# Collaborative welding arm, 10 kg

## Who needs it
Small fabrication shops weld short runs of brackets and frames by MIG and can't find enough welders. They want a six-axis collaborative arm that a welder teaches by hand, from a grip with keys behind the torch. We sell it through dealers, who install and repair it on site.

## Targets
- 500 arms a year
- 10 kg at the torch mount, held all day; reach 1,400 mm from shoulder axis to last wrist axis
- Air moves: 100°/s at base and shoulder, 150°/s beyond
- Travel: ±150° on every axis, ±140° at the elbow
- Repeatability ±0.1 mm
- Mass up to 45 kg, so that two people can lift it
- Wrist barrels up to 100 mm thick, to reach into corners
- Supply 48 V, 500 W

## Use and safety
- Spatter, grinding dust and splashes: IP54, with no fans or filters
- If power fails, the arm holds its load, and a trapped person can be freed
- Welding current must not pass through the arm
- ISO 10218-1
- Ten commands at the grip
- A dealer replaces any joint on site with hand tools

## Must fit
- Welding table: four M10 on a 170 mm circle, two 8 mm dowels on 172 mm
- Tool flange ISO 9409-1-50-4-M6 when the grip is off, with an eight-pole M8 connector, 24 V, 1.5 A
- Torch holders: M5 on a 50 mm circle, 31.5 mm centring
- The torch hose runs outside, along the arm

## Our shop and suppliers
We turn, mill, bend sheet, weld and paint. Regular suppliers cover plastics and rubber, forgings, castings, extrusions, gear cutting, printed parts, circuit boards and drive components.

The designer's answer:

**What each axis has to hold**

1. *Load cases.* The torch face ends up 230 mm from the fifth axis. With the arm stretched out level, the load hangs 700 + 586 + 230 = 1,516 mm from the shoulder: 10 × 9.81 × 1.516 = 149 N m. The arm's own weight roughly doubles that, to an estimated 303 N m. The elbow sees 10 × 9.81 × 0.816 = 80 N m, about 130 with its own weight. A wrist sees the load at √(114² + 230²) = 257 mm: 25 N m, about 28 with the tool end. At that angle the load also hangs 257 − 230 = 27 mm further out, which adds about 3 N m at shoulder and elbow. These must be held all day.

**Getting 1,400 mm and thin wrists**

2. *Axes.* Shoulder, elbow and first wrist axis are parallel, and the last wrist axis lies 114 mm further out: 700 + 586 + 114 = 1,400 mm. A wrist whose three axes cross in one point needs a fork or a crank that leads from the middle joint's end back to its centre. An offset wrist does without, and uses three equal joints.

3. *Folding.* The second wrist joint swings nearly in the upper arm's plane. At 160° of elbow travel it passes 586 × sin 20° = 200 mm from the arm's axis; at 175° only 51 mm, and would hit. So the elbow stops at ±160°, the others at ±175°.

4. *A motor in each joint.* Belts from the base would keep weight low. But 130 N m on a 100 mm pulley is a 2.6 kN pull, and no joint could then be replaced alone.

**Torque without a fan**

5. *Gears.* A planetary gear with 3 arcmin of play moves the torch by 1.2 mm at 1,400 mm. Strain-wave gears it is: sizes 40, 25 and 17.

6. *Motors.* A closed, uncooled motor gives about 16 kPa of shear at its air gap, so torque = 16 kPa × π/2 × D² × L. Gear efficiency is taken as 71 to 74%.

| | Base, shoulder | Elbow | Wrists |
|---|---|---|---|
| Rotor, mm | 65 × 37 | 50 × 30 | 34 × 15 |
| Motor, N m | 3.9 | 1.9 | 0.44 |
| Ratio | 120 | 100 | 120 |
| Joint, rated / held, N m | 330 / 306 | 140 / 133 | 39 / 28 |
| Brake at the joint, N m | 480 | 200 | 72 |

A 60 mm rotor of the same length would give the shoulder 285 N m, too little. On the three larger joints the stack reaches down round the front bearing, which saves length.

7. *Main bearings.* The base bearing takes the shoulder's torque as a tilt, up to 500 N m at peak. It is a separate 136 mm crossed roller bearing rated 690 N m. Elbow and wrists use gear units with their own bearing.

**Joints that a dealer can take off**

8. *Link screws inside.* An outside bolt ring would add at least two 10 mm screw heads to the shoulder's width and catch spatter. Instead, eight screws hold each output flange on the next link, reached from the cap by a long driver. Straight ways run between the gear screws, past motor and board. Class 12.9 M6 screws at about 14 kN grip with 8 × 14 × 0.15 × 63 mm = 1,060 N m, against 500. A dowel and a diamond pin locate the flange one way only.

9. *Hollow shaft.* A steel tube turns with the output inside the motor. It shields the wires and carries the absolute encoder ring. Nineteen bits at 1,400 mm are 1,400 × 2π / 2¹⁹ = 0.017 mm.

**Arms that stay light**

10. *Upper arm.* An aluminium tube narrows from 124 to 113 mm over a 104 mm bore. At the waist even 500 N m gives 500,000 / 40,000 = 12.5 MPa before the flats and holes, so stiffness decides: its bending lowers a 10 kg load by an estimated 0.33 mm. Two flats with three M4 holes each take hose holders.

11. *Forearm.* A cast bend leads from the 117 mm elbow to an 87 mm tube. Tube joints at the arm foot, arm head and bend are bonded and backed by cross pins or screws. The wrist end is only screwed, so that it comes apart.

**Weld current, dust and wires**

12. *Insulation.* A 1.5 mm laminate disc, four bushes and a ceramic pin separate grip and torch from the tool flange.

13. *Sealing.* A lip seal closes each turning seam. O-rings seal caps, tool end and base cover, and a foil covers the cap screws.

14. *Harness.* Power, earth and a signal lead run through every shaft. No axis makes a full turn either way, so slip rings aren't needed. Grommets at both ends keep the twist inside the shaft, in a slack coil. Seven sections have their own plugs. The rail is fused at 25 A, and at 15 A beyond the elbow.

**Making it, 500 a year**

- Six housings per arm, 3,000 a year in three sizes: A356 gravity die castings with sand cores, machined at gear, cap and branch seats.
- Base and forearm bend: A356 sand castings, with cores for their hollows.
- Arm tubes: extruded 6061, bored at the ends; the upper one is also turned outside. Tube ends, motor housings, tool end and grip core: turned 6061.
- Output flanges: turned 7075. Shafts: 42CrMo4, turned and ground.
- Caps and grip shells: injection moulded PC-ABS V0. Keypad: moulded silicone, ten keys.
- Cable plates and base cover: laser-cut 5052.
- Bought: gears, bearings, frameless motors, brakes with hand release, encoders, seals, connectors, screws, and the two hose straps in the box.

**Assembly and service**

1. Build the motor on its shaft, outside the housing.
2. Fit main bearing, output shaft, gear and flange; lower the motor in.
3. Add board, encoder ring, cable plate and harness; run in and calibrate on the bench.
4. Stack the joints from the base up, driving the link screws down their ways.
5. Plug the harness together, close the caps, then fit tool end, insulator and grip.

To remove a joint, peel the foil, lift the cap, unplug the harness, unscrew its earth lugs and undo the link screws, whose ways line up every 45°. The wires through its shaft are freed at their far end: under the neighbouring joint's cap, in the tool end or at the inlet. Then free the joint's side branch from the next joint or tube. The elbow takes longest. The upper arm must first leave the shoulder, because the elbow housing's screws are reached through the tube.

**Check against the brief**

- 500 a year: the processes above suit it, but the hours that 500 arms take in our shop are still to be worked out.
- 10 kg all day: not shown yet. The sums leave 8% spare at the shoulder and 5% at the elbow, for a load centred at the torch face, on estimated weights and efficiency. A centre more than about 70 mm beyond it overloads the elbow. Before release, test the 16 kPa and the efficiency and weigh the parts; if the torque falls short, the motors need longer stacks.
- Reach: met, 1,400 mm.
- Speed: 120 and 180°/s against 100 and 150, met for air moves that ask the shoulder for less than 500 × 0.71 / 1.745 = 203 N m, before motor losses. Missed when lifting 10 kg stretched out: 306 N m at 100°/s is 534 W before losses. With 500 W the shoulder manages at most about 65°/s there. Before release the controller must get an energy store, still to be sized, that covers the lift's peak of 534 / 0.71 = 750 W plus the motor's losses; it makes the controller dearer and bulkier. The model doesn't have this energy store yet.
- Travel: met in the joints, ±175° and ±160°. On a wide table the shoulder can't use all of it: the elbow touches the top about 100° from upright. The full ±150° takes a narrow pedestal; the buyer is still to be asked.
- Repeatability: to be tested.
- Mass: met, about 40 kg.
- Wrist barrels: met, 88 mm.
- Supply: met, at the cost in speed above.
- IP54: to be tested. The seams where the tubes meet shoulder, elbow and wrist have no seal in the model; they need sealant first. No fans or filters: met.
- Power failure: met. Brakes exceed the held torque, and a 3 mm key in each cap releases them. A released axis can sink, so a helper must hold the arm up; the manual has to say so.
- Weld current: insulated by design; to be tested.
- ISO 10218-1: open. Teaching by hand calls for an enabling device and an emergency stop at the grip, unless the risk assessment shows they aren't needed. The model has neither; settle this before the tests.
- Ten commands: met.
- Joint replacement: met with hand tools and a long driver; slow at the elbow.
- Table, tool flange, connector and torch holder: met. Hose outside: met; the upper arm has threads for its holders. The forearm has none, so two flame-retardant hook-and-loop straps, 450 mm long, come in the box and close round tube and hose. The model still lacks them.

Trade-offs I accept: the hardest move would ask an estimated 517 N m of a shoulder limited to 500, so the controller slows it. The peaks of 204 N m at the elbow and 70 N m at the wrists use their gears' whole limits. Threads beside the stators keep only 1.45 to 1.95 mm of wall. The wires' life in twist is to be tested.

design.py (build123d, millimetres) builds the pieces and their assembly, and ends with product, the parts list, where each made piece names the folder of its shop programs. Its other words: bodies: what moves as one, the first standing still; joins: how the copies of a body hold; joints: a tree, each at 0 in the pose drawn; couples: gears, screws, belts and cables; cables: drawn only; order: each copy with the way it comes from, and how far; show: about six seconds of the product at work; stands: false if it is held, hung or bolted down; mounted: what a wall, door or bench holds; yearly: how many are made in a year; spec: the ratings, loads, sizes and flows of such a product; drives: what moves each axis; tools: tool points with their payload; tolerances: datums, sizes and fits that matter, by piece. Part 1 of 4:

FILE: design.py
"""Six-axis collaborative welding arm, 10 kg at 1,400 mm, with a keypad grip."""

import functools
import math
from types import SimpleNamespace

from build123d import *


# ---------------------------------------------------------------- skeleton
SHOULDER_HEIGHT, UPPER_ARM, FOREARM, FOREARM_OFFSET = 180, 700, 586, 45
LEAN, ELBOW_BEND, WRIST_LIFT, WRIST_SWING, TOOL_ROLL = 2, 104.5, -16.5, -64.5, 2
TRAVEL, ELBOW_TRAVEL = 175, 160

# ---------------------------------------------------------------- joints
# A joint's z runs from its output face toward its cap, its x toward its branch. Sizes across are diameters.
JOINT_SIZES = dict(
    name=("Large", "Elbow", "Wrist"),
    barrel=(152, 117, 88),
    length=(182, 142, 110),
    branch_z=(94, 79, 62),
    branch_x=(90, 66, 52),
    blend=(8, 5, 8),
    cap_t=(3, 2.5, 2.5),
    mark_angles=((0, 180), (180,), (180,)),
    pry_angle=(180, 180, 270),
    # Housing's inside
    cap_play=(0.6, 0.5, 0.4),
    wall=(5.5, 5, 4),
    mouth_wall=(5.5, 5, 5),
    bulkhead=(16, 10, 8),
    plate=(18, 11, 11),
    cord=(2, 1.5, 1.5),
    # Output flange, and the screws and dowels that hold the next link on it
    flange=(139, 105, 76),
    flange_t=(8, 6, 4),
    flange_hub=(66, 60, 42),
    flange_hub_h=(8, 8, 5),
    link_screw=((6, 20), (4, 14), (3, 10)),
    link_hole=(15.5, 11, 9),
    dowel_circle=(112, 80, 54),
    dowel=((6, 16), (5, 12), (3, 10)),
    shank=(5, 4, 2.5),  # of the diamond pins
    # Strain-wave gear and crossed roller bearing: one unit at elbow and wrists, a gear set and a larger bearing of its own on axes 1 and 2
    own_bearing=(True, False, False),
    gear_size=(40, 25, 17),
    ratio=(120, 100, 120),
    hub=(100, 64, 47),
    gear_body=(112, 86, 62),
    gear_flange=(135, 105, 78),
    gear_pilot=(106, 70, 50),
    main_bearing_w=(18, 18, 14),
    shoulder=(54, 42, 32),
    gear_flange_t=(14, 9, 6),
    gear_pilot_h=(4, 3, 3),
    cup=(101, 63.5, 43),
    cup_boss=(64, 40, 27),
    cup_boss_t=(6, 5, 3),
    gear_circle=(126, 96, 70),
    gear_screw=((6, 50), (5, 25), (4, 20)),
    gear_seal=(110, 77, 55),
    output_circle=(50, 42, 27),
    output_screws=(8, 8, 6),
    output_screw=((8, 40), (8, 20), (5, 14)),
    head_seat=(None, 4, 2),
    # Hollow output shaft
    quill=(22, 15, 12),
    quill_bore=(18, 12, 9),
    collar=(32, 24, 16),
    collar_h=(3, 3, 2),
    # Motor, its shaft and its bearings
    can=(114, 86, 62),
    can_flange=(139, 105, 78),
    can_flange_t=(9, 8, 7),
    nose=(54, 39, 31),
    stator=(98, 74, 50),
    stator_bore=(66, 51, 35),
    stack=(37, 30, 15),
    overhang=(5, 3, 0),  # of the stack, beyond the rotor's hub and round the front bearing's nose
    end_turn=(5, 4, 3),
    rotor_bore=(38, 28, 22),
    shaft_bore=(26, 19, 14),
    cam_seat=(30, 23, 17),
    lip_seal=((32, 42, 4), (24, 32, 4), (18, 24, 3)),
    bearing=((35, 47, 7), (25, 32, 4), (20, 27, 4)),
    bearing_name=("6807", "6705", "6704"),
    rear_flange_t=(3, 2, 2),
    snap_ring=((34, 38.5, 1.5), (24, 27, 1.2), (19.2, 21.6, 1.2)),
    tail_seal=((28, 4), (21, 3), (16, 3)),
    # Brake, encoders and board
    brake=(76, 56, 40),
    brake_h=(18, 12, 10),
    brake_seat=(33, 24, 19),
    ring=(44, 33, 26),
    ring_seat=(32, 23, 18),
    ring_h=(3.5, 3.5, 2.5),
    output_ring=(40, 28, 24),
    output_ring_h=(5, 5, 4),
    ring_screw=((3, 8), (3, 6), (2.5, 6)),
    small_screw=(4, 3, 3),
    motor_screw_l=(14, 12, 10),
    block_screw_l=(20, 16, None),
    stud=((14, 8), (10, 6), (10, 6)),
    cap_screw_l=(10, 8, 8),
    long_pillar=(22, 16, 13),
    pillar=(10, 9, 8),
    top_pillar=(12, 8, 7),
    pillar_nose=(6, 4.5, 4.5),
    board=(128, 100, 76),
    board_pin=((3, 36), (3, 30), (3, 26)),
    # Wiring; a terminal block is long, deep and high, and has its pitch and the height of its mouths
    wire=(3, 3, 2),
    shaft_wire=(3, 2, 2),
    harness_x=(62, 50, 37),
    branch_amps=(30, 30, 15),
    shaft_amps=(30, 15, 15),
    lead=(3, 2.4, 1.8),
    lead_slot=(12, 10, 8),
    lead_x=(66.5, 50.5, 37),
    small_lead_r=(42, 31.5, 23),
    bridge_r=(42, 31.5, 23.3),
    terminal=((19, 12.5, 21.5), (15.2, 9.5, 15), (11.4, 7.3, 8.5)),
    terminal_mouths=((6.35, 5.5), (5.08, 4.5), (3.81, 3)),
    # Ratings; a motor's amperes are the crest of its phase current
    motor_nm=(3.9, 1.9, 0.44),
    motor_amps=(29, 18, 5),
    peak_amps=(44, 27, 9),
    terminal_amps=(32, 24, 13.5),
    brake_nm=(4, 2, 0.6),
    rated=(330, 140, 39),
    peak=(500, 204, 70),
    speed=(120, 180, 180),
    gear_grams=(1700, 1500, 640),
    stator_grams=(930, 410, 95),
    rotor_grams=(370, 230, 60),
    brake_grams=(530, 230, 100),
)
MAIN_BEARING_D, MAIN_BEARING_GRAMS, CUP_DOWEL, CUP_DOWEL_ANGLES = 136, (950, 1270), (6, 32), (22.5, 157.5)  # axes 1 and 2
SEAM, FOIL_T, BOARD_T, CABLE_PLATE_T, BRAKE_FLANGE_T, WAVE_T, REAR_SPIGOT = 0.5, 0.5, 1.6, 1, 2, 1, 1.5
PRESS, CAM_PRESS, RING_PRESS, BEARING_PRESS, SLIP, BOND, RUN = 0.03, 0.045, 0.045, 0.04, 0.04, 0.1, 0.2  # on the diameter, in H7 bores, but RUN: the gap inside a bought unit
BRANCH_STEP, CAST_R, LEAD_IN, SQUEEZE, SEAT_FLAT, RING_FLAT = 1, 3, 0.5, 0.8, 0.45, 0.3
NOSE_ROOM, ROTOR_HUB_WALL, ROTOR_WEB = 1, 3, 5
GEAR_SCREWS, DOWEL_ANGLES, WAY_PLAY = 8, (0, 135), 0.6
PILOT_PLAY = 0.08  # of a pilot that has a dowel beside it, for the scatter of the distance between them
DIAMOND, SHANK_PLAY = (1.7, 0.75), 0.02  # the diagonals of a diamond pin's relief, in diameters, and the play of its bonded shank
BASE_CLOCK, SHOULDER_CLOCK, ELBOW_CLOCK, WRIST_CLOCK, TOOL_CLOCK = 0, -LEAN, ELBOW_BEND % 45, (-WRIST_LIFT % 45 + -WRIST_SWING % 45) / 2, -TOOL_ROLL
PILLAR_ANGLES, MOTOR_SCREW_ANGLES, BLOCK_SCREW_ANGLES, BOARD_PIN_ANGLES, BOARD_PIN_IN = (90, 225, 315), (0, 120), (255, 285), (205, 335), 6
CAP_SEAT_DEPTH, CAP_WALL, INDEX_MARK = 6, 2, (2, 4)
GATE_WELL, NOSE_PLAY = (8, 0.6), 0.5
PRY_NOTCH, GEAR_CORD, GEAR_GROOVE, FACE_GROOVE, LIP_BEND, FOOT_SQUEEZE = (10, 1.2), 1.5, (2, 1.15), (2.5, 2.5), 0.4, 0.4
SENSOR, SENSOR_ANGLES, AIR_GAP, RING_SCREW_ANGLES = (5, 5, 1.5), (100, 30, 210), 0.5, (0, 90)
PLUG_ANGLES, POST_ANGLES, BRAKE_ANGLE, BRIDGE_ANGLE = {"branch": 0, "shaft": 180}, {"branch": 30, "shaft": 60}, 140, sum(BLOCK_SCREW_ANGLES) / 2
BUS_PLUGS, PLUG_POLES, BRAKE_WIRE, THERMISTOR_HOLE = {30: (22, 26, 8.5), 15: (16, 18, 6)}, 0.31, 1.4, 3  # by amperes: wide, mated length, high
RELEASE_ANGLE, RELEASE_D, RELEASE_SEAL, BLOCK_W, BLOCK_FOOT, PAD_T = 118, 5, (9, 2), 12, 6, 1
EARTH, PLUS, SIGNAL, MINUS = range(4)
STRAND, BEND, COIL_TURNS, COIL_SHARE, HAIRPIN = 0.78, 3, 2, 0.6, 9  # a wire's offset in the bundle and its bend radius, in diameters; the spare coil
LUG_T, LUG_H, EARTH_SCREW_L, LOCK_WASHER_T = 0.8, 7, 6, 0.5
CLEARANCE = {3: 3.4, 4: 4.5, 5: 5.5, 6: 6.6, 8: 9, 10: 11}
PITCH = {2.5: 0.45, 3: 0.5, 4: 0.7, 5: 0.8, 6: 1, 8: 1.25, 10: 1.5}
HEAD = {3: 5.5, 4: 7, 5: 8.5, 6: 10, 8: 13, 10: 16}
COUNTERSUNK, BUTTON_HEAD = 2.24, (5.7, 1.65)


def stacked(column):
    """One size of joint, with the heights at which its parts stand."""
    s = SimpleNamespace(**{key: values[column] for key, values in JOINT_SIZES.items()})
    s.bore, s.mouth, s.branch = s.barrel - 2 * s.wall, s.barrel - 2 * s.mouth_wall, s.barrel - BRANCH_STEP
    s.rim = s.length - FOIL_T - s.cap_t
    s.cap_seat = s.bore + 1
    s.cap_spigot = s.cap_seat - s.cap_play
    s.cup_z = s.flange_t + s.main_bearing_w
    s.boss_top = s.cup_z + s.cup_boss_t
    s.under = s.shoulder - s.bulkhead
    s.dowel_in = s.dowel[1] - s.flange_t + 0.5
    s.dowel_hole = s.dowel_in + 1
    s.way = HEAD[s.link_screw[0]] + WAY_PLAY
    s.counterbore = HEAD[s.output_screw[0]] + 0.5
    s.tail = s.quill - 0.5
    s.seal_circle = s.barrel - s.mouth_wall
    s.gear_face = s.shoulder + s.gear_flange_t
    s.gear_top = s.gear_face + s.gear_pilot_h
    s.seal_z = s.gear_top + 0.5
    s.washer_z = s.seal_z + s.lip_seal[2] + 1
    s.front_z = s.washer_z + WAVE_T
    s.floor = s.front_z + s.bearing[2]
    s.rotor_hub_z = s.floor + NOSE_ROOM
    s.stack_z = s.rotor_hub_z - s.overhang
    s.well_z = s.stack_z - s.end_turn - 1
    s.stack_top = s.stack_z + s.stack
    s.lead_z = s.stack_top + (s.end_turn + 1) / 2
    s.can_top = s.stack_top + s.end_turn + 2
    s.brake_z = s.can_top + s.rear_flange_t
    s.rear_z = s.brake_z - s.bearing[2]
    s.pillar_z = s.brake_z + BRAKE_FLANGE_T
    s.brake_hub_z = s.pillar_z + 1
    s.board_z = s.pillar_z + s.long_pillar
    s.board_top = s.board_z + BOARD_T
    s.shaft_top = s.board_z - SENSOR[2] - AIR_GAP
    s.ring_z = s.shaft_top - s.ring_h
    s.tail_seal_z = s.shaft_top - s.tail_seal[1] - 0.5
    s.output_ring_z = s.board_top + SENSOR[2] + AIR_GAP
    s.quill_top = s.output_ring_z + s.output_ring_h
    s.post = s.long_pillar + 2
    s.lug_z = s.pillar_z + s.post
    s.cable_plate_z = s.board_top + s.pillar
    s.cap_boss_z = s.cable_plate_z + CABLE_PLATE_T + s.top_pillar
    s.nose_h = s.length - FOIL_T - (COUNTERSUNK * s.small_screw - s.pillar_nose) / 2 - s.cap_boss_z
    s.pillar_circle = (s.can + s.stator) / 2
    s.plugs = {"branch": BUS_PLUGS[s.branch_amps], "shaft": BUS_PLUGS[s.shaft_amps]}
    s.plug_r = s.output_ring / 2 + 1
    s.release_r = s.brake / 2 - 3
    s.can_hole_angles = sorted((*PILLAR_ANGLES, *MOTOR_SCREW_ANGLES, *POST_ANGLES.values(), *(BLOCK_SCREW_ANGLES if s.block_screw_l else ())))
    s.lead_pitch = s.lead + 0.2
    return s


LARGE, ELBOW, WRIST = SIZES = [stacked(column) for column in range(3)]
CUP_DOWEL_Z = LARGE.boss_top - CUP_DOWEL[1] - 0.5

# ---------------------------------------------------------------- base
BASE_D, BASE_H, BASE_SKIRT, BASE_NECK = 190, SHOULDER_HEIGHT - LARGE.branch_z, 20, 73
BASE_WALL = 7
BOLT_CIRCLE, BOLT, BOLT_SEAT, SCOOP_R, SCOOP_CIRCLE = 170, (10, 35), 22, 20, 193.4
BASE_DOWEL, BASE_DOWEL_CIRCLE = (8, 10), 172
BASE_FLOOR, BASE_OPENING, COVER_D, COVER_T, COVER_RECESS, COVER_PLAY = 13, 124, 150, 3, 3.5, 0.6
COVER_CIRCLE, COVER_SCREWS, COVER_SCREW, COVER_HOLE_DEPTH, COVER_SEAL, COVER_GROOVE = 141, 8, (3, 8), 7, (129, 2), (2.6, 1.55)
INLET_Y, INLET_Z, INLET_PAD, INLET_BORE, INLET_PITCH, INLET_SCREW = 96, 24, (36, 42), 18, 20, (3, 8)

# ---------------------------------------------------------------- upper arm
ARM_L = UPPER_ARM - LARGE.branch_x - ELBOW.branch_x
ARM_FOOT_D, ARM_WAIST_D, ARM_FOOT_END, ARM_WAIST = 124, 113, 30, (380, 440)
ARM_BORE, ARM_SEAT, ARM_SEAT_DEPTH = 104, 105, 40
ARM_PADS, ARM_PAD_L, ARM_PAD_DEPTH, ARM_HOLE_PITCH, ARM_HOLE = (119, 397), 82, 0.8, 15, 4
BLANKING_SCREW = (ARM_HOLE, 3)
CLIP_Z, CLIP_ANGLE, CLIP_SIZE, CLIP_SEAT, CLIP_SCREW = 391, 150, (26, 14, 6), 0.5, (4, 10)
FOOT_D, FOOT_T, FOOT_BORE, FOOT_CIRCLE, FOOT_SCREWS, FOOT_SCREW = 146, 8, 88, 137, 12, (5, 18)
FOOT_CROSS_Z, FOOT_CROSS_SCREW, FOOT_WAY = 21, (5, 16), 50
HEAD_T, HEAD_BORE, HEAD_PILOT, HEAD_CIRCLE, HEAD_SCREW = 8, 95, 35, 72, (6, 18)
ARM_DOWEL, HEAD_DOWEL_ANGLE, HEAD_PIN, HEAD_PIN_Z, HEAD_PIN_ANGLES, DRIVER_HOLE = (6, 14), 90, (8, 10), 22, (15, 105), 11
RING_H, RING_SKIRT, RING_TOP_D, RING_GAP, RING_STRETCH = 30, 17, 128, 0.2, 1

# ---------------------------------------------------------------- forearm
FOREARM_D, BEND_X, BEND_SECTIONS = 87, 86, 10
BEND_Z = LARGE.branch_x + LARGE.branch_z - ELBOW.branch_z - FOREARM_OFFSET
FOREARM_L = FOREARM - BEND_X - WRIST.branch_x
FOREARM_BORE, FOREARM_SEAT, FOREARM_SEAT_DEPTH = 78, 79, 32
BEND_WALL, BEND_PLATE, BEND_BORE, BEND_SPIGOT = 5, 13, 68, 44
BEND_PIN, BEND_PIN_Z, BEND_PIN_ANGLES, SLEEVE_DOWEL, SLEEVE_WAY, SLEEVE_SCREWS = (6, 10), 22, (315, 45), (3, 12), 30, 8
SLEEVE_T, SLEEVE_BORE, SLEEVE_SCREW, SLEEVE_CROSS_Z, SLEEVE_CROSS_SCREWS, SLEEVE_CROSS_SCREW = 8, 66, (4, 16), (13, 24), 8, (4, 10)

# ---------------------------------------------------------------- tool end; z is negative toward the torch
COLLAR_T, TOOL_BAND, TOOL_STEP, TOOL_D, TOOL_FACE, TOOL_FLANGE = 8, -14.5, -19, 78, -38, -44
FLANGE_D, FLANGE_CIRCLE, FLANGE_RECESS, FLANGE_SCREW, FLANGE_PIN = 63, 50, (31.5, 6.2), (6, 16), (6, 12)  # ISO 9409-1-50-4-M6
TOOL_BORE, TOOL_FLOOR, TOOL_SPIGOT, TOOL_CIRCLE, TOOL_SCREW_ANGLES, TOOL_SCREW = 60, -31.5, 3, 70, [quarter + angle for quarter in range(0, 360, 90) for angle in (35, 55)], (3, 30)
TOOL_SCREW_Z, TOOL_COUNTERBORE, TOOL_DOWEL, TOOL_DOWEL_ANGLE, TOOL_WAY = -32, 6, (4, 10), 90, 20
FLANGE_HOLE_DEPTH, TOOL_SEAL, TOOL_GROOVE = 11, (79.5, 1.5), (2, 1.15)
PORT_Z, SOCKET_ANGLE, BUTTON_ANGLES, SOCKET_THREAD, BUTTON_THREAD, PORT_SPOT = -26, 270, (0, 180), 8, 10, (13, 38)
TOOL_BOARD_D, TOOL_BOARD_HOLE, TOOL_PILLAR, TOOL_PILLAR_CIRCLE, TOOL_PILLAR_ANGLES, TOOL_BOARD_SCREW = 57, (19, 8), 3, 49, (60, 212, 328), (3, 10)
TOOL_BOARD_Z = -COLLAR_T - TOOL_SPIGOT - TOOL_PILLAR
TOOL_PLUG_R, OUTLET_ANGLE, TOOL_BUS_R, SMALL_PLUG, OUTLET_PLUG, SIGNAL_WIRE = 13, 90, 9, (7, 4, 4), (10, 4, 4), 1.4
TOOL_POST_ANGLE, TOOL_POST, TOOL_LUG_L, COIL_PITCH = 148, (7, 6), 12, 8.4
OUTLET_R = TOOL_PLUG_R + COIL_PITCH / 2
PLUG_ELBOW_R, PLUG_BOOT_ANGLE, PLUG_BOOT_L, PLUG_FLUTES, SOCKET_FLATS, LEAD_D = 58, 25, 23, 20, 11, 4.3

# ---------------------------------------------------------------- grip
# z, half width, depth toward the keys, fullness of the key side
GRIP_ROWS = [(TOOL_FACE, 39.5, 39.5, 2), (-46, 39.5, 39.5, 2), (-53, 38.8, 38.8, 2), (-59, 35, 35, 2), (-64, 30.5, 30.5, 2), (-71, 28.5, 28.5, 2),
             (-83, 30, 29.5, 2.5), (-97, 31.7, 31, 3.3), (-120, 32, 31, 3.3), (-140, 32.6, 31.3, 3.3), (-152, 35.5, 33.5, 2.6), (-161, 36, 36, 2)]
GRIP_SECTIONS, END_CONE = 41, 0.1
GRIP_LIP, GRIP_END, TORCH_Z, TORCH_D, TORCH_T = 68, -164.5, -168, 62, 8
TORCH_HOLES, TORCH_THREAD, TORCH_SCREW, TORCH_SCREW_ANGLES = 8, 5, (3, 14), (22.5, 157.5, 202.5, 337.5)
GRIP_WALL, GRIP_SCREWS, GRIP_SCREW, GRIP_ENTRY = 2.5, [(x, z) for x in (-25, 25) for z in (-62, -147)], (2.9, 9.5), (-55, 7)
CORE_D, CORE_T, CORE_STEM, CORE_BORE, CORE_FLAT, CORE_END_T = 74, 4.5, 38, 24, 16.9, 6
CORE_PILOT, CORE_KEY, KEY_RIBS, KEY_RIB_T, CORE_PLUG, TORCH_DOWEL, TORCH_DOWEL_ANGLE = 27.5, 28, (-10.5, 10.5), 2.4, (8, 5), (5, 10), 67.5
INSULATOR_T, INSULATOR_SPIGOT, BUSH_D, BUSH_COLLAR, PANEL_RELIEF = 1.5, 4, 8, (11.6, 2), (8, 1.3)
CORE_TOP = TOOL_FLANGE - INSULATOR_T
CORE_UNDER = CORE_TOP - CORE_T
LAP, LAP_ENDS = (1.35, 1, 1.2), (-69, -156)  # set back from the skin, thick, high
PANEL_Y, PANEL_Z, PANEL_SIZE, KEY_TOP, KEY_PLAY = -29, -123, (45, 60), -31.5, 0.3
WIDE_KEYS, WIDE_KEY = [(x, z) for x in (-10.2, 10.2) for z in (-102.5, -143.5)], (17.5, 10)
SMALL_KEYS, SMALL_KEY = [(-14, -117), (0, -117), (-14, -129.5), (0, -129.5), (14, -129.5)], (9.5, 7.5)
ROUND_KEY, ROUND_KEY_D = (14, -117), 10.5
MAT_SIZE, MAT_R, MAT_T, KEY_WEB, SWITCH_ROOM = (42.6, 57), 7.5, 3, (1, 0.5), 2.25
KEY_BOARD_SIZE, KEY_BOARD_SCREWS, KEY_SPACER, KEY_SCREW, KEY_PLUG = (43, 58), (-101, -145), 5, (3, 10), (15, -100)
KEY_BOARD_Y = -CORE_FLAT - KEY_SPACER

UP = (Align.CENTER, Align.CENTER, Align.MIN)
DOWN = (Align.CENTER, Align.CENTER, Align.MAX)


# ================================================================ helpers
def chamfered(profile):
    """The corners (diameter, z) of a turned profile; a third number chamfers that corner."""
    out = []
    for before, here, after in zip(profile[-1:] + profile[:-1], profile, profile[1:] + profile[:1]):
        if len(here) == 2:
            out.append(here)
            continue
        for other in (before, after):
            share = here[2] / math.hypot((other[0] - here[0]) / 2, other[1] - here[1])
            out.append((here[0] + (other[0] - here[0]) * share, here[1] + (other[1] - here[1]) * share))
    return out


def half_section(profile, radii=()):
    """A profile as a sketch to revolve about Z; radii: (number of the corner, radius)."""
    corners = [(d / 2, z) for d, z in chamfered(profile)]
    with BuildSketch() as sketch:
        Polygon(*corners, align=None)
        for number, radius in radii:
            fillet(sketch.vertices().sort_by_distance((*corners[number], 0))[0], radius)
    return Plane.XZ * sketch.sketch


def polar(radius, angle, z=0):
    return Vector(radius * math.cos(math.radians(angle)), radius * math.sin(math.radians(angle)), z)


def around(circle, angles, z=0):
    """Places on a bolt circle."""
    return [Pos(polar(circle / 2, angle, z)) for angle in angles]


def spaced(count, first=0):
    return [first + 360 * k / count for k in range(count)]


def radial(radius, angle, z):
    """A place on a round wall, its z pointing outward and its x along the wall's axis."""
    return Plane(polar(radius, angle, z), x_dir=(0, 0, 1), z_dir=polar(1, angle)).location


def branch_face(s):
    return Pos(s.branch_x, 0, s.branch_z) * Rot(0, 90, 0)


def countersunk_hole(size, depth, sunk=0.0):
    """What a countersunk screw's hole takes away below z = 0."""
    head, shank = COUNTERSUNK * size + 0.1, CLEARANCE[size]
    with BuildPart() as hole:
        revolve(half_section([(0, 1), (head + 2 * (1 + sunk), 1), (shank, -sunk - (head - shank) / 2), (shank, -depth), (0, -depth)]), Axis.Z)
    return hole.part


def pin_pair(circle, angles, z):
    """Two places on a circle, their x square to the line between them."""
    return [place * Rot(0, 0, sum(angles) / 2) for place in around(circle, angles, z)]


def dowel_places(s, z=0):
    """A dowel and a diamond pin between flange and link; they fit one way only."""
    return pin_pair(s.dowel_circle, DOWEL_ANGLES, z)


def gear_angles():
    return spaced(GEAR_SCREWS)


def link_places(s, z=0):
    """The link screws, and their ways: straight holes between the gear screws, which lead up past gear, motor and board to the cap."""
    return around(s.gear_circle, spaced(GEAR_SCREWS, 180 / GEAR_SCREWS), z)


def output_places(s, z=0):
    return around(s.output_circle, spaced(s.output_screws), z)


def cup_dowel_places(s, z=0):
    return pin_pair(s.output_circle, CUP_DOWEL_ANGLES, z)


def through(size, thickness):
    """How deep a hole is drilled for its tap to pass through a wall."""
    return thickness + 2 * PITCH[size] + 0.2


def output_seat(s, clock, depth, holes):
    """What a link gives up below z = 0 to take a joint's flange: the bore for its hub, which the harness's plug passes too, tapped holes and dowel holes."""
    with BuildPart() as seat:
        revolve(half_section([(0, 1), (s.flange_hub + 2 * LEAD_IN + 2, 1), (s.flange_hub, -LEAD_IN), (s.flange_hub, -depth), (0, -depth)]), Axis.Z)
        with Locations(*clocked(clock, link_places(s))):
            Cylinder(s.link_screw[0] / 2, holes, align=DOWN)
        with Locations(*clocked(clock, dowel_places(s))):
            Cylinder(s.dowel[0] / 2, s.dowel_hole, align=DOWN)
    return seat.part


def clocked(angle, places):
    return [Rot(0, 0, angle) * place for place in places]


def branch_clock(s):
    return SHOULDER_CLOCK if s is LARGE else WRIST_CLOCK


def seal_groove(seal, groove):
    """What a face gives up below z = 0 for an O-ring of that bore and cord."""
    middle, (width, depth) = sum(seal), groove
    return turned([(middle - width, 0), (middle - width, -depth), (middle + width, -depth), (middle + width, 0)])


def turned(profile):
    with BuildPart() as part:
        revolve(half_section(profile), Axis.Z)
    return part.part


def ring(bore, outside, bottom, top, edge=0.3):
    return turned([(bore, bottom, edge), (outside, bottom, edge), (outside, top, edge), (bore, top, edge)])


# ================================================================ joint housings
@functools.cache
def tee_skin(s_name, beyond=20):
    """Barrel and branch with their blend, longer than the housing at all three ends."""
    s = next(s for s in SIZES if s.name == s_name)
    with BuildPart() as skin:
        with Locations((0, 0, -beyond)):
            Cylinder(s.barrel / 2, s.rim + 2 * beyond, rotation=(0, 0, 180), align=UP)
        with BuildSketch(Plane.YZ):
            with Locations((0, s.branch_z)):
                Circle(s.branch / 2)
        extrude(amount=s.branch_x + beyond)
        fillet([edge for edge in skin.edges() if edge.geom_type not in (GeomType.LINE, GeomType.CIRCLE)], s.blend)
    return skin.part


def tee_room(s, stock=0.0, beyond=1.0):
    """The cored inside; stock narrows the bores that are machined afterwards."""
    under, over, throat = s.under - 2 * s.own_bearing, s.shoulder + 2, s.gear_body - 2 * stock
    with BuildPart() as branch:
        with BuildSketch(Plane.YZ):
            with Locations((0, s.branch_z)):
                Circle(s.branch / 2 - s.wall - 1)
            with Locations((0, over + CAST_R + 1)):
                Rectangle(s.barrel, s.barrel, align=(Align.CENTER, Align.MAX), mode=Mode.SUBTRACT)
        extrude(amount=s.branch_x - s.plate)
        fillet(branch.edges() - branch.edges().group_by(Axis.X)[0], CAST_R)
    with BuildPart() as room:
        profile = [(0, -beyond), (s.mouth, -beyond), (s.mouth, under), (throat, under), (throat, over), (s.bore, over), (s.bore, s.rim - CAP_SEAT_DEPTH - stock)]
        profile += [(s.bore - stock, s.rim - CAP_SEAT_DEPTH), (s.bore - stock, s.rim + beyond), (0, s.rim + beyond)] if stock else [(s.bore, s.rim + beyond), (0, s.rim + beyond)]
        revolve(half_section(profile, [(2, CAST_R), (5, CAST_R)]), Axis.Z)
        add(branch.part)
    return room.part


def gland(s):
    """Bore and depth of the recess that squeezes the cap's O-ring."""
    return s.cap_spigot + 2 * SQUEEZE * s.cord, 1.45 * s.cord


def housing(s):
    gland_d, gland_depth = gland(s)
    groove_w, groove_depth = FACE_GROOVE
    with BuildPart() as part:
        add(tee_skin(s.name))
        with Locations((s.branch_x, 0, SEAM)):
            Box(2 * s.barrel, 2 * s.barrel, s.rim - SEAM, align=(Align.MAX, Align.CENTER, Align.MIN), mode=Mode.INTERSECT)
        add(tee_room(s), mode=Mode.SUBTRACT)
        # Seats of the gear and of the cap
        revolve(half_section([(0, s.shoulder - LEAD_IN), (s.gear_body, s.shoulder - LEAD_IN), (s.gear_body + 2 * LEAD_IN, s.shoulder), (s.gear_flange + 1, s.shoulder), (s.gear_flange + 1, s.shoulder + 8), (0, s.shoulder + 8)]), Axis.Z, mode=Mode.SUBTRACT)
        revolve(half_section([(0, s.rim - CAP_SEAT_DEPTH), (s.cap_seat, s.rim - CAP_SEAT_DEPTH), (s.cap_seat, s.rim - gland_depth), (gland_d, s.rim - gland_depth), (gland_d, s.rim - LEAD_IN), (gland_d + 4 * LEAD_IN, s.rim + LEAD_IN), (0, s.rim + LEAD_IN)]), Axis.Z, mode=Mode.SUBTRACT)
        with Locations(*around(s.gear_circle, gear_angles(), s.shoulder)):
            Cylinder((CLEARANCE[s.gear_screw[0]] if s.own_bearing else s.gear_screw[0]) / 2, s.bulkhead + CAST_R, align=DOWN, mode=Mode.SUBTRACT)
        with Locations(*link_places(s, s.shoulder + 2 * CAST_R)):
            Cylinder(s.way / 2, s.bulkhead + 4 * CAST_R, align=DOWN, mode=Mode.SUBTRACT)
        if s.own_bearing:
            add(turned([(0, s.under - 6), (MAIN_BEARING_D + 1, s.under - 6), (MAIN_BEARING_D + 1, s.under), (0, s.under)]), mode=Mode.SUBTRACT)
        with BuildSketch(Plane.XY.offset(SEAM)):
            Circle((s.seal_circle + groove_w) / 2)
            Circle((s.seal_circle - groove_w) / 2, mode=Mode.SUBTRACT)
        extrude(amount=groove_depth, mode=Mode.SUBTRACT)
        # The branch takes the next joint's output or an arm's flange
        face = branch_face(s)
        if s is ELBOW:
            with Locations(face):
                Cylinder(HEAD_PILOT / 2, s.plate + 1, align=DOWN, mode=Mode.SUBTRACT)
            with Locations(*(face * place for place in around(HEAD_CIRCLE, head_angles()))):
                Cylinder(HEAD_SCREW[0] / 2, through(HEAD_SCREW[0], s.plate + 2 * CAST_R), align=DOWN, mode=Mode.SUBTRACT)
            with Locations(face * head_dowel_place()):
                Cylinder(ARM_DOWEL[0] / 2, ARM_DOWEL[1] / 2 + 1, align=DOWN, mode=Mode.SUBTRACT)
        else:
            add(face * output_seat(s, branch_clock(s), s.plate + 1, s.link_hole), mode=Mode.SUBTRACT)
        if s is WRIST:
            with Locations(*(face * place for place in sleeve_places())):
                Cylinder(SLEEVE_SCREW[0] / 2, through(SLEEVE_SCREW[0], s.plate + CAST_R), align=DOWN, mode=Mode.SUBTRACT)
        if s is LARGE:
            with Locations(*(face * place for place in around(FOOT_CIRCLE, foot_angles()))):
                Cylinder(FOOT_SCREW[0] / 2, s.plate - 4, align=DOWN, mode=Mode.SUBTRACT)
        # Index marks for the zero of each axis
        with Locations(*(face * place for place in around(s.branch, (90, 270)))):
            Cylinder(INDEX_MARK[0] / 2, INDEX_MARK[1], align=DOWN, mode=Mode.SUBTRACT)
        with Locations(*around(s.barrel + 1, s.mark_angles, SEAM)):
            Cylinder(INDEX_MARK[0] / 2, INDEX_MARK[1], align=UP, mode=Mode.SUBTRACT)
    return part.part


def sleeve_places(z=0):
    return around(WRIST.dowel_circle, spaced(SLEEVE_SCREWS, WRIST_CLOCK + 180 / SLEEVE_SCREWS), z)


def head_dowel_place(z=0):
    return Pos(polar(HEAD_CIRCLE / 2, HEAD_DOWEL_ANGLE, z))


def foot_angles():
    return spaced(FOOT_SCREWS, 180 / FOOT_SCREWS)


def head_angles():
    return spaced(8, 22.5)


# ================================================================ made parts of a joint
def output_flange_profile(s):
    hub = s.flange_hub - PILOT_PLAY
    return [(s.collar, -s.flange_hub_h, LEAD_IN), (hub, -s.flange_hub_h, LEAD_IN), (hub, 0), (s.flange, 0, 0.3), (s.flange, s.flange_t, 0.3), (s.collar, s.flange_t, LEAD_IN)]


def output_flange(s):
    """Screwed to the gear's output on the bench. Its hub leads the next link onto the two pins, and its rim lies under the ways, so that the joint comes off its link closed."""
    with BuildPart() as part:
        revolve(half_section(output_flange_profile(s)), Axis.Z)
        with Locations(*link_places(s)):
            Cylinder(CLEARANCE[s.link_screw[0]] / 2, s.flange_t, align=UP, mode=Mode.SUBTRACT)
        for place, size in zip(dowel_places(s), (s.dowel[0], s.shank)):
            with Locations(place):
                Cylinder(size / 2, s.flange_t, align=UP, mode=Mode.SUBTRACT)
        if s.own_bearing:
            with Locations(*output_places(s, s.flange_t)):
                Cylinder(s.output_screw[0] / 2, s.flange_t + s.flange_hub_h, align=DOWN, mode=Mode.SUBTRACT)
            for place, size in zip(cup_dowel_places(s, s.flange_t), (CUP_DOWEL[0], s.shank)):
                with Locations(place):
                    Cylinder(size / 2, s.flange_t + s.flange_hub_h, align=DOWN, mode=Mode.SUBTRACT)
        else:
            # The heads seat down in the hub, so that the screws clamp more than their diameter
            with Locations(*output_places(s, -s.head_seat)):
                Cylinder(CLEARANCE[s.output_screw[0]] / 2, s.flange_t + s.head_seat, align=UP, mode=Mode.SUBTRACT)
                Cylinder(s.counterbore / 2, s.flange_hub_h, align=DOWN, mode=Mode.SUBTRACT)
    return part.part


def output_shaft_profile(s):
    """Its seat is pressed into the main bearing, and its collar centres the flange. The tail is thinner than the seal's track, and a 15 degree ramp leads the lip on."""
    seat, pilot, track, tail = s.quill + 1 + BEARING_PRESS, s.collar - SLIP, s.quill - SLIP, s.tail - SLIP
    low, high = s.flange_t - s.collar_h, s.flange_t + s.collar_h
    return [(s.quill_bore, low, 0.4), (pilot, low, LEAD_IN), (pilot, high, 0.3), (seat, high), (seat, s.boss_top - 1),
            (track, s.boss_top + 1), (track, s.board_z - 1), (tail, s.board_z), (tail, s.quill_top, 0.3), (s.quill_bore, s.quill_top, 0.3)]


def tail_flat(s):
    """Place and length of the flat that clocks the output encoder's ring."""
    return radial((s.tail - SLIP) / 2 - RING_FLAT, 0, s.quill_top), 2 * s.output_ring_h


def output_shaft(s):
    place, length = tail_flat(s)
    with BuildPart() as part:
        revolve(half_section(output_shaft_profile(s)), Axis.Z)
        with Locations(place):
            Box(length, s.quill, 5, align=UP, mode=Mode.SUBTRACT)
    return part.part


def motor_housing_profile(s):
    flange_top, lip = s.gear_face + s.can_flange_t, min(s.lip_seal[1] - 2, s.bearing[1] - 3)
    return [(s.gear_pilot + SLIP, s.gear_face, 0.3), (s.can_flange, s.gear_face, LEAD_IN), (s.can_flange, flange_top, LEAD_IN), (s.can, flange_top), (s.can, s.can_top, LEAD_IN),
            (s.stator + BOND, s.can_top, LEAD_IN), (s.stator + BOND, s.rotor_hub_z), (s.stator - 2, s.rotor_hub_z), (s.stator - 2, s.floor),
            (s.bearing[1], s.floor, LEAD_IN), (s.bearing[1], s.washer_z), (lip, s.washer_z), (lip, s.washer_z - 1), (s.lip_seal[1], s.washer_z - 1), (s.lip_seal[1], s.seal_z, LEAD_IN),
            (s.gear_pilot + SLIP, s.seal_z)]


def gear_face(s):
    """The motor housing's face on the gear, its z pointing out of the metal."""
    return Pos(0, 0, s.gear_face) * Rot(180, 0, 0)


def motor_housing(s):
    with BuildPart() as part:
        revolve(half_section(motor_housing_profile(s)), Axis.Z)
        add(gear_face(s) * seal_groove((s.gear_seal, GEAR_CORD), GEAR_GROOVE), mode=Mode.SUBTRACT)
        # The winding's end lies in a well round the front bearing
        add(turned([(s.nose, s.floor), (s.nose, s.well_z), (s.stator - 2, s.well_z), (s.stator - 2, s.floor)]), mode=Mode.SUBTRACT)
        if s.overhang:
            # The stator's seat goes on into the well, down to its shoulder
            add(turned([(s.nose, s.rotor_hub_z), (s.nose, s.stack_z), (s.stator + BOND, s.stack_z), (s.stator + BOND, s.rotor_hub_z)]), mode=Mode.SUBTRACT)
        with Locations(*around(s.gear_circle, gear_angles(), s.gear_face)):
            Cylinder(CLEARANCE[s.gear_screw[0]] / 2, s.can_flange_t, align=UP, mode=Mode.SUBTRACT)
        with Locations(*link_places(s, s.gear_face)):
            Cylinder(s.way / 2, s.can_flange_t, align=UP, mode=Mode.SUBTRACT)
        with Locations(*around(s.pillar_circle, s.can_hole_angles, s.can_top)):
            Cylinder(s.small_screw / 2, 3.5 * s.small_screw, align=DOWN, mode=Mode.SUBTRACT)
        with Locations(*board_pin_places(s, s.can_top)):
            Cylinder(s.board_pin[0] / 2, BOARD_PIN_IN + 1, align=DOWN, mode=Mode.SUBTRACT)
        add(lead_slot(s), mode=Mode.SUBTRACT)
    return part.part


def lead_slot(s, grow=0.0):
    """The motor's leads leave through the rim of its housing, under the bridge."""
    with BuildPart() as slot:
        with Locations(Rot(0, 0, BRIDGE_ANGLE) * Pos(s.pillar_circle / 2, 0, s.stack_top)):
            Box(s.can - s.stator, s.lead_slot + grow, s.can_top - s.stack_top, align=UP)
    return slot.part


def board_pin_places(s, z=0):
    """Two pins in the motor's housing centre the board, and with it the encoders' chips."""
    return around(s.pillar_circle, BOARD_PIN_ANGLES, z)


def motor_shaft_profile(s):
    journal, seat, cam_z = s.bearing[0] + 0.01, s.rotor_bore - BOND, s.shoulder + 1
    return [(s.shaft_bore, cam_z, 0.3), (s.cam_seat + CAM_PRESS, cam_z, LEAD_IN), (s.cam_seat + CAM_PRESS, s.gear_top), (s.lip_seal[0], s.gear_top, 0.3), (s.lip_seal[0], s.front_z), (journal, s.front_z, 0.3), (journal, s.floor),
            (seat, s.floor, 0.3), (seat, s.stack_top), (seat + 2, s.stack_top), (seat + 2, s.stack_top + 1), (seat, s.stack_top + 1), (seat, s.rear_z, 0.3), (journal, s.rear_z), (journal, s.brake_hub_z, 0.3),
            (s.brake_seat + PRESS, s.brake_hub_z), (s.brake_seat + PRESS, s.ring_z, 0.3), (s.ring_seat + RING_PRESS, s.ring_z), (s.ring_seat + RING_PRESS, s.shaft_top, 0.3),
            (s.tail_seal[0], s.shaft_top, 0.3), (s.tail_seal[0], s.tail_seal_z), (s.shaft_bore, s.tail_seal_z)]


def seat_flats(s):
    """Place and length of the flats that drive the gear's cam and the brake's hub."""
    return [(radial(seat / 2 - SEAT_FLAT, 0, (low + high) / 2), high - low) for seat, low, high in ((s.cam_seat, s.shoulder + 1, s.gear_top), (s.brake_seat, s.brake_hub_z, s.ring_z))]


def snap_groove(s):
    """Root and width of the groove behind the rear bearing."""
    return s.snap_ring[0], s.snap_ring[2] + 0.1


def motor_shaft(s):
    root, width = snap_groove(s)
    with BuildPart() as part:
        revolve(half_section(motor_shaft_profile(s)), Axis.Z)
        add(turned([(root, s.brake_z), (s.rotor_bore, s.brake_z), (s.rotor_bore, s.brake_z + width), (root, s.brake_z + width)]), mode=Mode.SUBTRACT)
        for place, length in seat_flats(s):
            with Locations(place):
                Box(length, s.cam_seat, 5, align=UP, mode=Mode.SUBTRACT)
    return part.part


def rear_flange_profile(s):
    """The rear bearing is the fixed one: its outer ring is clamped between this lip and the brake's flange, its inner ring held by the shaft's shoulder and a snap ring."""
    hub, spigot_z, lip, lip_z = s.bearing[1] + 5, s.can_top - REAR_SPIGOT, s.bearing[1] - 3, s.rear_z - 1.5
    return [(lip, lip_z), (hub, lip_z, 0.3), (hub, spigot_z), (s.stator + BOND - SLIP, spigot_z, 0.3), (s.stator + BOND - SLIP, s.can_top),
            (s.can, s.can_top, 0.3), (s.can, s.brake_z, 0.3), (s.bearing[1], s.brake_z, 0.3), (s.bearing[1], s.rear_z), (lip, s.rear_z)]


def rear_holes(s, z):
    """Screws, studs, the board's pins and the thermistor's lead pass the rear flange and the brake's."""
    with BuildSketch() as holes:
        with Locations(*around(s.pillar_circle, s.can_hole_angles), *board_pin_places(s)):
            Circle(CLEARANCE[s.small_screw] / 2)
        with Locations(small_lead_place(s, 1)):
            Circle(THERMISTOR_HOLE / 2)
    return Pos(0, 0, z) * holes.sketch


def small_lead_place(s, side, z=0, out=0):
    """The thermistor's lead (side 1) and the brake's (side -1) rise side by side."""
    return Rot(0, 0, BRAKE_ANGLE) * Pos(s.small_lead_r + out, side * 1.6, z)


def rear_flange(s):
    with BuildPart() as part:
        revolve(half_section(rear_flange_profile(s)), Axis.Z)
        extrude(rear_holes(s, s.rear_z), s.bearing[2], mode=Mode.SUBTRACT)
    return part.part


def block_sizes(s):
    """The heat block along the bridge's radius (x) and across it: its screws, the inner sides of its foot and of its tower, half of each, and its height."""
    x, y, _ = polar(s.pillar_circle / 2, BLOCK_SCREW_ANGLES[1] - BRIDGE_ANGLE)
    size = s.small_screw
    return SimpleNamespace(screws=[Pos(x, way * y, BLOCK_FOOT) for way in (-1, 1)], toe=round(x - 1.5 * size, 1), inner=round(x - size / 2 - 1.5, 1),
                           foot=math.floor(y + 1.25 * size), tower=math.floor(y - HEAD[size] / 2 - 0.3), high=s.long_pillar - SQUEEZE * PAD_T)


def block_place(s):
    return Rot(0, 0, BRIDGE_ANGLE) * Pos(0, 0, s.pillar_z)


def heat_block(s):
    """Leads the bridge's heat from the board's underside, through a soft pad, into the motor's housing."""
    b = block_sizes(s)
    with BuildPart() as part:
        with Locations((b.inner + BLOCK_W, 0)):
            Box(b.inner + BLOCK_W - b.toe, 2 * b.foot, BLOCK_FOOT, align=(Align.MAX, Align.CENTER, Align.MIN))
            Box(BLOCK_W, 2 * b.tower, b.high, align=(Align.MAX, Align.CENTER, Align.MIN))
        with Locations(*b.screws):
            Cylinder(CLEARANCE[s.small_screw] / 2, BLOCK_FOOT, align=DOWN, mode=Mode.SUBTRACT)
    return part.part


def cable_plate_sketch(s):
    """A ring on three arms; its grommet grips the wires, so that they twist in the shaft and not at their plug."""
    hub, arm = s.quill + 10, 2.4 * s.small_screw
    with BuildSketch() as sketch:
        Circle(hub / 2)
        with Locations(*(Rot(0, 0, angle) * Pos(s.pillar_circle / 4, 0) for angle in PILLAR_ANGLES)):
            SlotCenterToCenter(s.pillar_circle / 2, arm)
        fillet([v for v in sketch.vertices() if abs(Vector(v).length - hub / 2) < 0.01 and abs(v.Y) > 0.01], 2)
        Circle(s.quill_bore / 2 + 1.5, mode=Mode.SUBTRACT)
        with Locations(*around(s.pillar_circle, PILLAR_ANGLES)):
            Circle(CLEARANCE[s.small_screw] / 2, mode=Mode.SUBTRACT)
    return sketch.sketch


def cable_plate(s):
    with BuildPart() as part:
        extrude(cable_plate_sketch(s), CABLE_PLATE_T)
    return part.part


def bus_plug_place(s, end, z=0):
    """The middle of the plug for the harness from the branch or from the shaft; it lies flat, and its wires leave outward."""
    return Rot(0, 0, PLUG_ANGLES[end]) * Pos(s.plug_r + s.plugs[end][1] / 2, 0, z)


def terminal_place(s, z=0):
    return Rot(0, 0, BRIDGE_ANGLE) * Pos(s.bridge_r, 0, z)


def brake_plug_place(s, z=0):
    return Rot(0, 0, BRAKE_ANGLE) * Pos(s.small_lead_r + HAIRPIN, 0, z)


def post_place(s, end, z=0):
    """Each section of the earth wire has a post of its own, which stands on the brake's steel flange and passes the board."""
    return Rot(0, 0, POST_ANGLES[end]) * Pos(s.pillar_circle / 2, 0, z)


def release_place(s, z=0):
    return Pos(polar(s.release_r, RELEASE_ANGLE, z))

def drive_board_sketch(s):
    """Notches pass the link screws, the motor's leads and, at the branch, the harness with its plug."""
    ways, post = [place.position for place in link_places(s)], HEAD[s.small_screw] + 2
    with BuildSketch() as sketch:
        Circle(s.board / 2)
        with PolarLocations(s.gear_circle / 2 + 5, GEAR_SCREWS, 180 / GEAR_SCREWS):
            SlotCenterToCenter(10, s.way, mode=Mode.SUBTRACT)
        with Locations((ways[0].X - 1.3, 0)):
            Rectangle(20, 2 * ways[0].Y, align=(Align.MIN, Align.CENTER), mode=Mode.SUBTRACT)
        with Locations(Rot(0, 0, BRIDGE_ANGLE) * Pos(s.lead_x - s.lead / 2 - 0.8 + 10, 0)):
            RectangleRounded(20, s.terminal[0], 1.2, mode=Mode.SUBTRACT)
        for end, way in zip(POST_ANGLES, ways):
            centre = post_place(s, end).position
            with Locations(centre):
                Circle(post / 2, mode=Mode.SUBTRACT)
            if (way - centre).length < (post + s.way) / 2 + 2.5:
                SlotCenterPoint((way + centre) / 2, way, s.way - 1, mode=Mode.SUBTRACT)
        Circle(s.quill / 2 + 0.5, mode=Mode.SUBTRACT)
        with Locations(*around(s.pillar_circle, PILLAR_ANGLES)):
            Circle(s.small_screw / 2 + 0.15, mode=Mode.SUBTRACT)
        with Locations(*board_pin_places(s)):
            Circle(s.board_pin[0] / 2 + 0.025, mode=Mode.SUBTRACT)
        with Locations(release_place(s)):
            Circle(RELEASE_D / 2 + 0.5, mode=Mode.SUBTRACT)
        with Locations(small_lead_place(s, 0)):
            RectangleRounded(SMALL_PLUG[1], SMALL_PLUG[0], 1.2, mode=Mode.SUBTRACT)
    return sketch.sketch


def drive_board(s):
    with BuildPart() as part:
        extrude(drive_board_sketch(s), BOARD_T)
    return part.part


def cap_screw_places(s):
    return around(s.pillar_circle, PILLAR_ANGLES, s.length - FOIL_T)


def pry_notch(s):
    """Room for a screwdriver's blade under the cap's rim, outside the O-ring."""
    with BuildPart() as notch:
        with Locations(Rot(0, 0, s.pry_angle) * Pos(gland(s)[0] / 2 + LEAD_IN, 0, s.rim)):
            Box(10, *PRY_NOTCH, align=(Align.MIN, Align.CENTER, Align.MIN))
    return notch.part


def cap(s):
    top, skirt, spigot = s.length - FOIL_T, s.rim - CAP_SEAT_DEPTH + 1, s.cap_spigot
    with BuildPart() as part:
        revolve(half_section([(0, s.rim), (spigot - 2 * CAP_WALL, s.rim), (spigot - 2 * CAP_WALL + 0.3, skirt), (spigot - 0.2, skirt, LEAD_IN), (spigot, s.rim), (s.barrel, s.rim), (s.barrel - 0.2, top, 0.8), (0, top)], [(1, 0.8)]), Axis.Z)
        # Bosses that stand on the pillars and pass their noses
        with Locations(*around(s.pillar_circle, PILLAR_ANGLES, s.cap_boss_z)):
            Cone(s.small_screw + 1, s.small_screw + 1.2, s.rim - s.cap_boss_z, align=UP)
        with Locations(*cap_screw_places(s)):
            add(countersunk_hole(s.small_screw, top - s.cap_boss_z), mode=Mode.SUBTRACT)
            Cylinder((s.pillar_nose + NOSE_PLAY) / 2, top - s.cap_boss_z, align=DOWN, mode=Mode.SUBTRACT)
        # The gate's vestige lies in a well under the foil, and the wall steps down with it
        well, sunk = GATE_WELL
        with Locations((0, 0, s.rim)):
            Cone(well / 2, well / 2 + 3 * sunk, sunk, align=DOWN)
        with Locations((0, 0, top)):
            Cone(well / 2 - sunk, well / 2, sunk, align=DOWN, mode=Mode.SUBTRACT)
        add(pry_notch(s), mode=Mode.SUBTRACT)
        # The brake's hand release passes through a seal; with the uneven pillars it lets the cap fit one way only
        (seat, deep), stem = RELEASE_SEAL, RELEASE_D + 1
        with Locations(release_place(s, s.rim)):
            Cone(seat / 2 + 1.8, seat / 2 + 2, 1.5, align=DOWN)
        add(release_place(s) * turned([(0, top), (seat, top), (seat, top - deep), (stem, top - deep), (stem, s.rim - 1.5), (0, s.rim - 1.5)]), mode=Mode.SUBTRACT)
    return part.part


def foil_sketch(s):
    with BuildSketch() as sketch:
        Circle(s.barrel / 2 - 1)
        with Locations(release_place(s)):
            Circle(RELEASE_D / 2 + 0.5, mode=Mode.SUBTRACT)
    return sketch.sketch


def cap_foil(s):
    """Self-adhesive and peelable; it seals the cap's screws, and leaves the socket of the brake's hand release open."""
    with BuildPart() as part:
        extrude(foil_sketch(s), FOIL_T)
    return part.part


def make_large_housing():
    return housing(LARGE)


def make_elbow_housing():
    return housing(ELBOW)


def make_wrist_housing():
    return housing(WRIST)


def make_large_output_flange():
    return output_flange(LARGE)


def make_elbow_output_flange():
    return output_flange(ELBOW)


def make_wrist_output_flange():
    return output_flange(WRIST)


def make_large_output_shaft():
    return output_shaft(LARGE)


def make_elbow_output_shaft():
    return output_shaft(ELBOW)


def make_wrist_output_shaft():
    return output_shaft(WRIST)


def make_large_motor_housing():
    return motor_housing(LARGE)


def make_elbow_motor_housing():
    return motor_housing(ELBOW)


def make_wrist_motor_housing():
    return motor_housing(WRIST)


def make_large_motor_shaft():
    return motor_shaft(LARGE)


def make_elbow_motor_shaft():
    return motor_shaft(ELBOW)


def make_wrist_motor_shaft():
    return motor_shaft(WRIST)


def make_large_rear_flange():
    return rear_flange(LARGE)


def make_elbow_rear_flange():
    return rear_flange(ELBOW)


def make_wrist_rear_flange():
    return rear_flange(WRIST)


def make_large_heat_block():
    return heat_block(LARGE)


def make_elbow_heat_block():
    return heat_block(ELBOW)


def make_large_cable_plate():
    return cable_plate(LARGE)


def make_elbow_cable_plate():
    return cable_plate(ELBOW)


def make_wrist_cable_plate():
    return cable_plate(WRIST)


def make_large_drive_board():
    return drive_board(LARGE)


def make_elbow_drive_board():
    return drive_board(ELBOW)


def make_wrist_drive_board():
    return drive_board(WRIST)


def make_large_cap():
    return cap(LARGE)


def make_elbow_cap():
    return cap(ELBOW)


def make_wrist_cap():
    return cap(WRIST)


def make_large_cap_foil():
    return cap_foil(LARGE)


def make_elbow_cap_foil():
    return cap_foil(ELBOW)


def make_wrist_cap_foil():
    return cap_foil(WRIST)


# ================================================================ base
def base_skin():
    with BuildPart() as skin:
        revolve(half_section([(0, 0), (BASE_D, 0), (BASE_D - 0.8, BASE_SKIRT), (LARGE.barrel + 0.6, BASE_NECK), (LARGE.barrel, BASE_H), (0, BASE_H)], [(2, 12), (3, 12)]), Axis.Z)
        # Pad for the inlet
        with BuildSketch():
            with Locations((0, INLET_Y - 15)):
                RectangleRounded(INLET_PAD[0], 32, 4)
        extrude(amount=INLET_PAD[1], taper=1.2)
    return skin.part


def base_room(beyond=1.0):
    """The hollow between floor and top plate, less the walls behind the bolt pockets."""
    under, foot = BASE_H - LARGE.plate, BASE_D - 2 * BASE_WALL - 1
    with BuildPart() as room:
        revolve(half_section([(0, -beyond), (BASE_OPENING, -beyond), (BASE_OPENING, BASE_FLOOR), (foot, BASE_FLOOR), (foot - 0.4, BASE_SKIRT - 2), (LARGE.barrel - 2 * BASE_WALL + 2, under), (0, under)], [(3, CAST_R), (4, 8), (5, 5)]), Axis.Z)
        with Locations(*around(SCOOP_CIRCLE, bolt_angles(), -beyond - 1)):
            Cone(SCOOP_R + BASE_WALL - 1 - 0.04 * beyond, SCOOP_R + BASE_WALL + 2, BASE_H + beyond, align=UP, mode=Mode.SUBTRACT)
        with Locations(*around(BASE_DOWEL_CIRCLE + 8, (0, 180), -beyond - 1)):
            Cone(12 - 0.04 * beyond, 13.5, 42 + beyond, align=UP, mode=Mode.SUBTRACT)
    return room.part


def bolt_angles():
    return spaced(4, 45)


def inlet_face():
    return radial(INLET_Y, 90, INLET_Z)


def inlet_screw_places():
    return [inlet_face() * place for place in GridLocations(INLET_PITCH, INLET_PITCH, 2, 2)]


def make_base():
    with BuildPart() as part:
        add(base_skin())
        add(base_room(), mode=Mode.SUBTRACT)
        with Locations(*around(SCOOP_CIRCLE, bolt_angles(), BOLT_SEAT)):
            Cylinder(SCOOP_R, BASE_H, align=UP, mode=Mode.SUBTRACT)
        with Locations(*around(BOLT_CIRCLE, bolt_angles())):
            Cylinder(CLEARANCE[BOLT[0]] / 2, BOLT_SEAT, align=UP, mode=Mode.SUBTRACT)
        with Locations(*around(BASE_DOWEL_CIRCLE, (0, 180))):
            Cylinder(BASE_DOWEL[0] / 2, BASE_DOWEL[1], align=UP, mode=Mode.SUBTRACT)
        add(Pos(0, 0, BASE_H) * output_seat(LARGE, BASE_CLOCK, LARGE.plate + 1, through(LARGE.link_screw[0], LARGE.plate)), mode=Mode.SUBTRACT)
        with Locations(inlet_face()):
            Box(3 * INLET_PAD[1], 2 * INLET_PAD[0], 5, align=UP, mode=Mode.SUBTRACT)
            Cylinder(INLET_BORE / 2, 25, align=DOWN, mode=Mode.SUBTRACT)
        with Locations(*inlet_screw_places()):
            Cylinder(INLET_SCREW[0] / 2, 7, align=DOWN, mode=Mode.SUBTRACT)
        # Seat of the bottom cover
        Cylinder((COVER_D + COVER_PLAY) / 2, COVER_RECESS, align=UP, mode=Mode.SUBTRACT)
        add(cover_seat() * seal_groove(COVER_SEAL, COVER_GROOVE), mode=Mode.SUBTRACT)
        with Locations(*(cover_seat() * place for place in cover_screw_places())):
            Cylinder(COVER_SCREW[0] / 2, COVER_HOLE_DEPTH, align=DOWN, mode=Mode.SUBTRACT)
    return part.part


def cover_seat():
    """The floor of the cover's recess, its z pointing out of the base."""
    return Pos(0, 0, COVER_RECESS) * Rot(180, 0, 0)


def cover_screw_places(z=0):
    return around(COVER_CIRCLE, spaced(COVER_SCREWS, 180 / COVER_SCREWS), z)


def base_cover_sketch():
    with BuildSketch() as sketch:
        Circle(COVER_D / 2)
        with Locations(*cover_screw_places()):
            Circle(CLEARANCE[COVER_SCREW[0]] / 2, mode=Mode.SUBTRACT)
    return sketch.sketch


def make_base_cover():
    with BuildPart() as part:
        extrude(base_cover_sketch(), COVER_T)
        with Locations(*cover_screw_places(COVER_T)):
            add(countersunk_hole(COVER_SCREW[0], COVER_T), mode=Mode.SUBTRACT)
    return part.part


# ================================================================ upper arm; z = 0 is the face of the shoulder's branch
def arm_d(z):
    """Outside of the tube: it narrows from its foot to a waist, and flares to the elbow."""
    if z < ARM_WAIST[0]:
        return ARM_WAIST_D + (ARM_FOOT_D - ARM_WAIST_D) * min((ARM_WAIST[0] - z) / (ARM_WAIST[0] - ARM_FOOT_END), 1) ** 2
    return ARM_WAIST_D + (ELBOW.branch - ARM_WAIST_D) * (max(z - ARM_WAIST[1], 0) / (ARM_L - ARM_WAIST[1])) ** 2


def arm_arcs():
    """Start, middle and end (diameter, z) of the two arcs of the outside."""
    return [[(arm_d(z), z) for z in (a, (a + b) / 2, b)] for a, b in ((ARM_FOOT_END, ARM_WAIST[0]), (ARM_WAIST[1], ARM_L))]


def arm_inside():
    """The bore from the top down to the foot, with a seat at each end."""
    top, foot = ARM_L - ARM_SEAT_DEPTH, FOOT_T + ARM_SEAT_DEPTH + 1
    return [(ARM_SEAT + 2 * LEAD_IN, ARM_L), (ARM_SEAT, ARM_L - LEAD_IN), (ARM_SEAT, top), (ARM_BORE, top), (ARM_BORE, foot), (ARM_SEAT, foot), (ARM_SEAT, FOOT_T + LEAD_IN), (ARM_SEAT + 2 * LEAD_IN, FOOT_T)]


def arm_pad_y(z):
    return arm_d(z + ARM_PAD_L / 2) / 2 - ARM_PAD_DEPTH


def arm_hole_places():
    return [radial(arm_pad_y(z), 270, z + k * ARM_HOLE_PITCH) for z in ARM_PADS for k in (-1, 0, 1)]


def clip_place():
    return radial(arm_d(CLIP_Z) / 2 - CLIP_SEAT, CLIP_ANGLE, CLIP_Z)


def foot_cross_places():
    return [radial(ARM_FOOT_D / 2 - 0.3, angle, FOOT_CROSS_Z) for angle in spaced(FOOT_SCREWS)]


def head_pin_places(d):
    """Cross pins that clock and lock the bonded arm head, at a diameter d, on the tube's far side."""
    return [radial(d / 2, angle, ARM_L - HEAD_PIN_Z) for angle in HEAD_PIN_ANGLES]


def make_upper_arm():
    low, high = [[(d / 2, z) for d, z in arc] for arc in arm_arcs()]
    with BuildPart() as part:
        with BuildSketch(Plane.XZ):
            with BuildLine():
                Polyline(high[-1], *[(d / 2, z) for d, z in arm_inside()], (ARM_FOOT_D / 2, FOOT_T), low[0])
                ThreePointArc(*low)
                Line(low[-1], high[0])
                ThreePointArc(*high)
            make_face()
        revolve(axis=Axis.Z)
        # Flats with three tapped holes each, for the holders of the torch's hose
        for z in ARM_PADS:
            with Locations(radial(arm_pad_y(z), 270, z)):
                Box(ARM_PAD_L, ARM_WAIST_D / 2, 5, align=UP, mode=Mode.SUBTRACT)
        with Locations(*arm_hole_places()):
            Cylinder(ARM_HOLE / 2, 10, align=DOWN, mode=Mode.SUBTRACT)
        with Locations(clip_place()):
            Box(CLIP_SIZE[0] + 1, ARM_WAIST_D / 2, 5, align=UP, mode=Mode.SUBTRACT)
            Cylinder(CLIP_SCREW[0] / 2, 10, align=DOWN, mode=Mode.SUBTRACT)
        with Locations(*foot_cross_places()):
            add(countersunk_hole(FOOT_CROSS_SCREW[0], 12), mode=Mode.SUBTRACT)
        with Locations(*head_pin_places(ELBOW.branch)):
            Cylinder(HEAD_PIN[0] / 2, 10, align=DOWN, mode=Mode.SUBTRACT)
    return part.part


def arm_foot_profile():
    top, way, pilot = FOOT_T + ARM_SEAT_DEPTH, FOOT_WAY, LARGE.flange_hub - PILOT_PLAY
    return [(way, -3, LEAD_IN), (pilot, -3, LEAD_IN), (pilot, 0), (FOOT_D, 0, LEAD_IN), (FOOT_D, FOOT_T, 1), (ARM_SEAT - BOND, FOOT_T),
            (ARM_SEAT - BOND, top, 1), (FOOT_BORE, top, LEAD_IN), (FOOT_BORE, FOOT_T - 2), (way, FOOT_T - 2, 1)]


def arm_dowel_place(s, z=0):
    """Arm foot and forearm head are clocked by one of the branch's two dowel holes."""
    return clocked(branch_clock(s), dowel_places(s, z))[0]
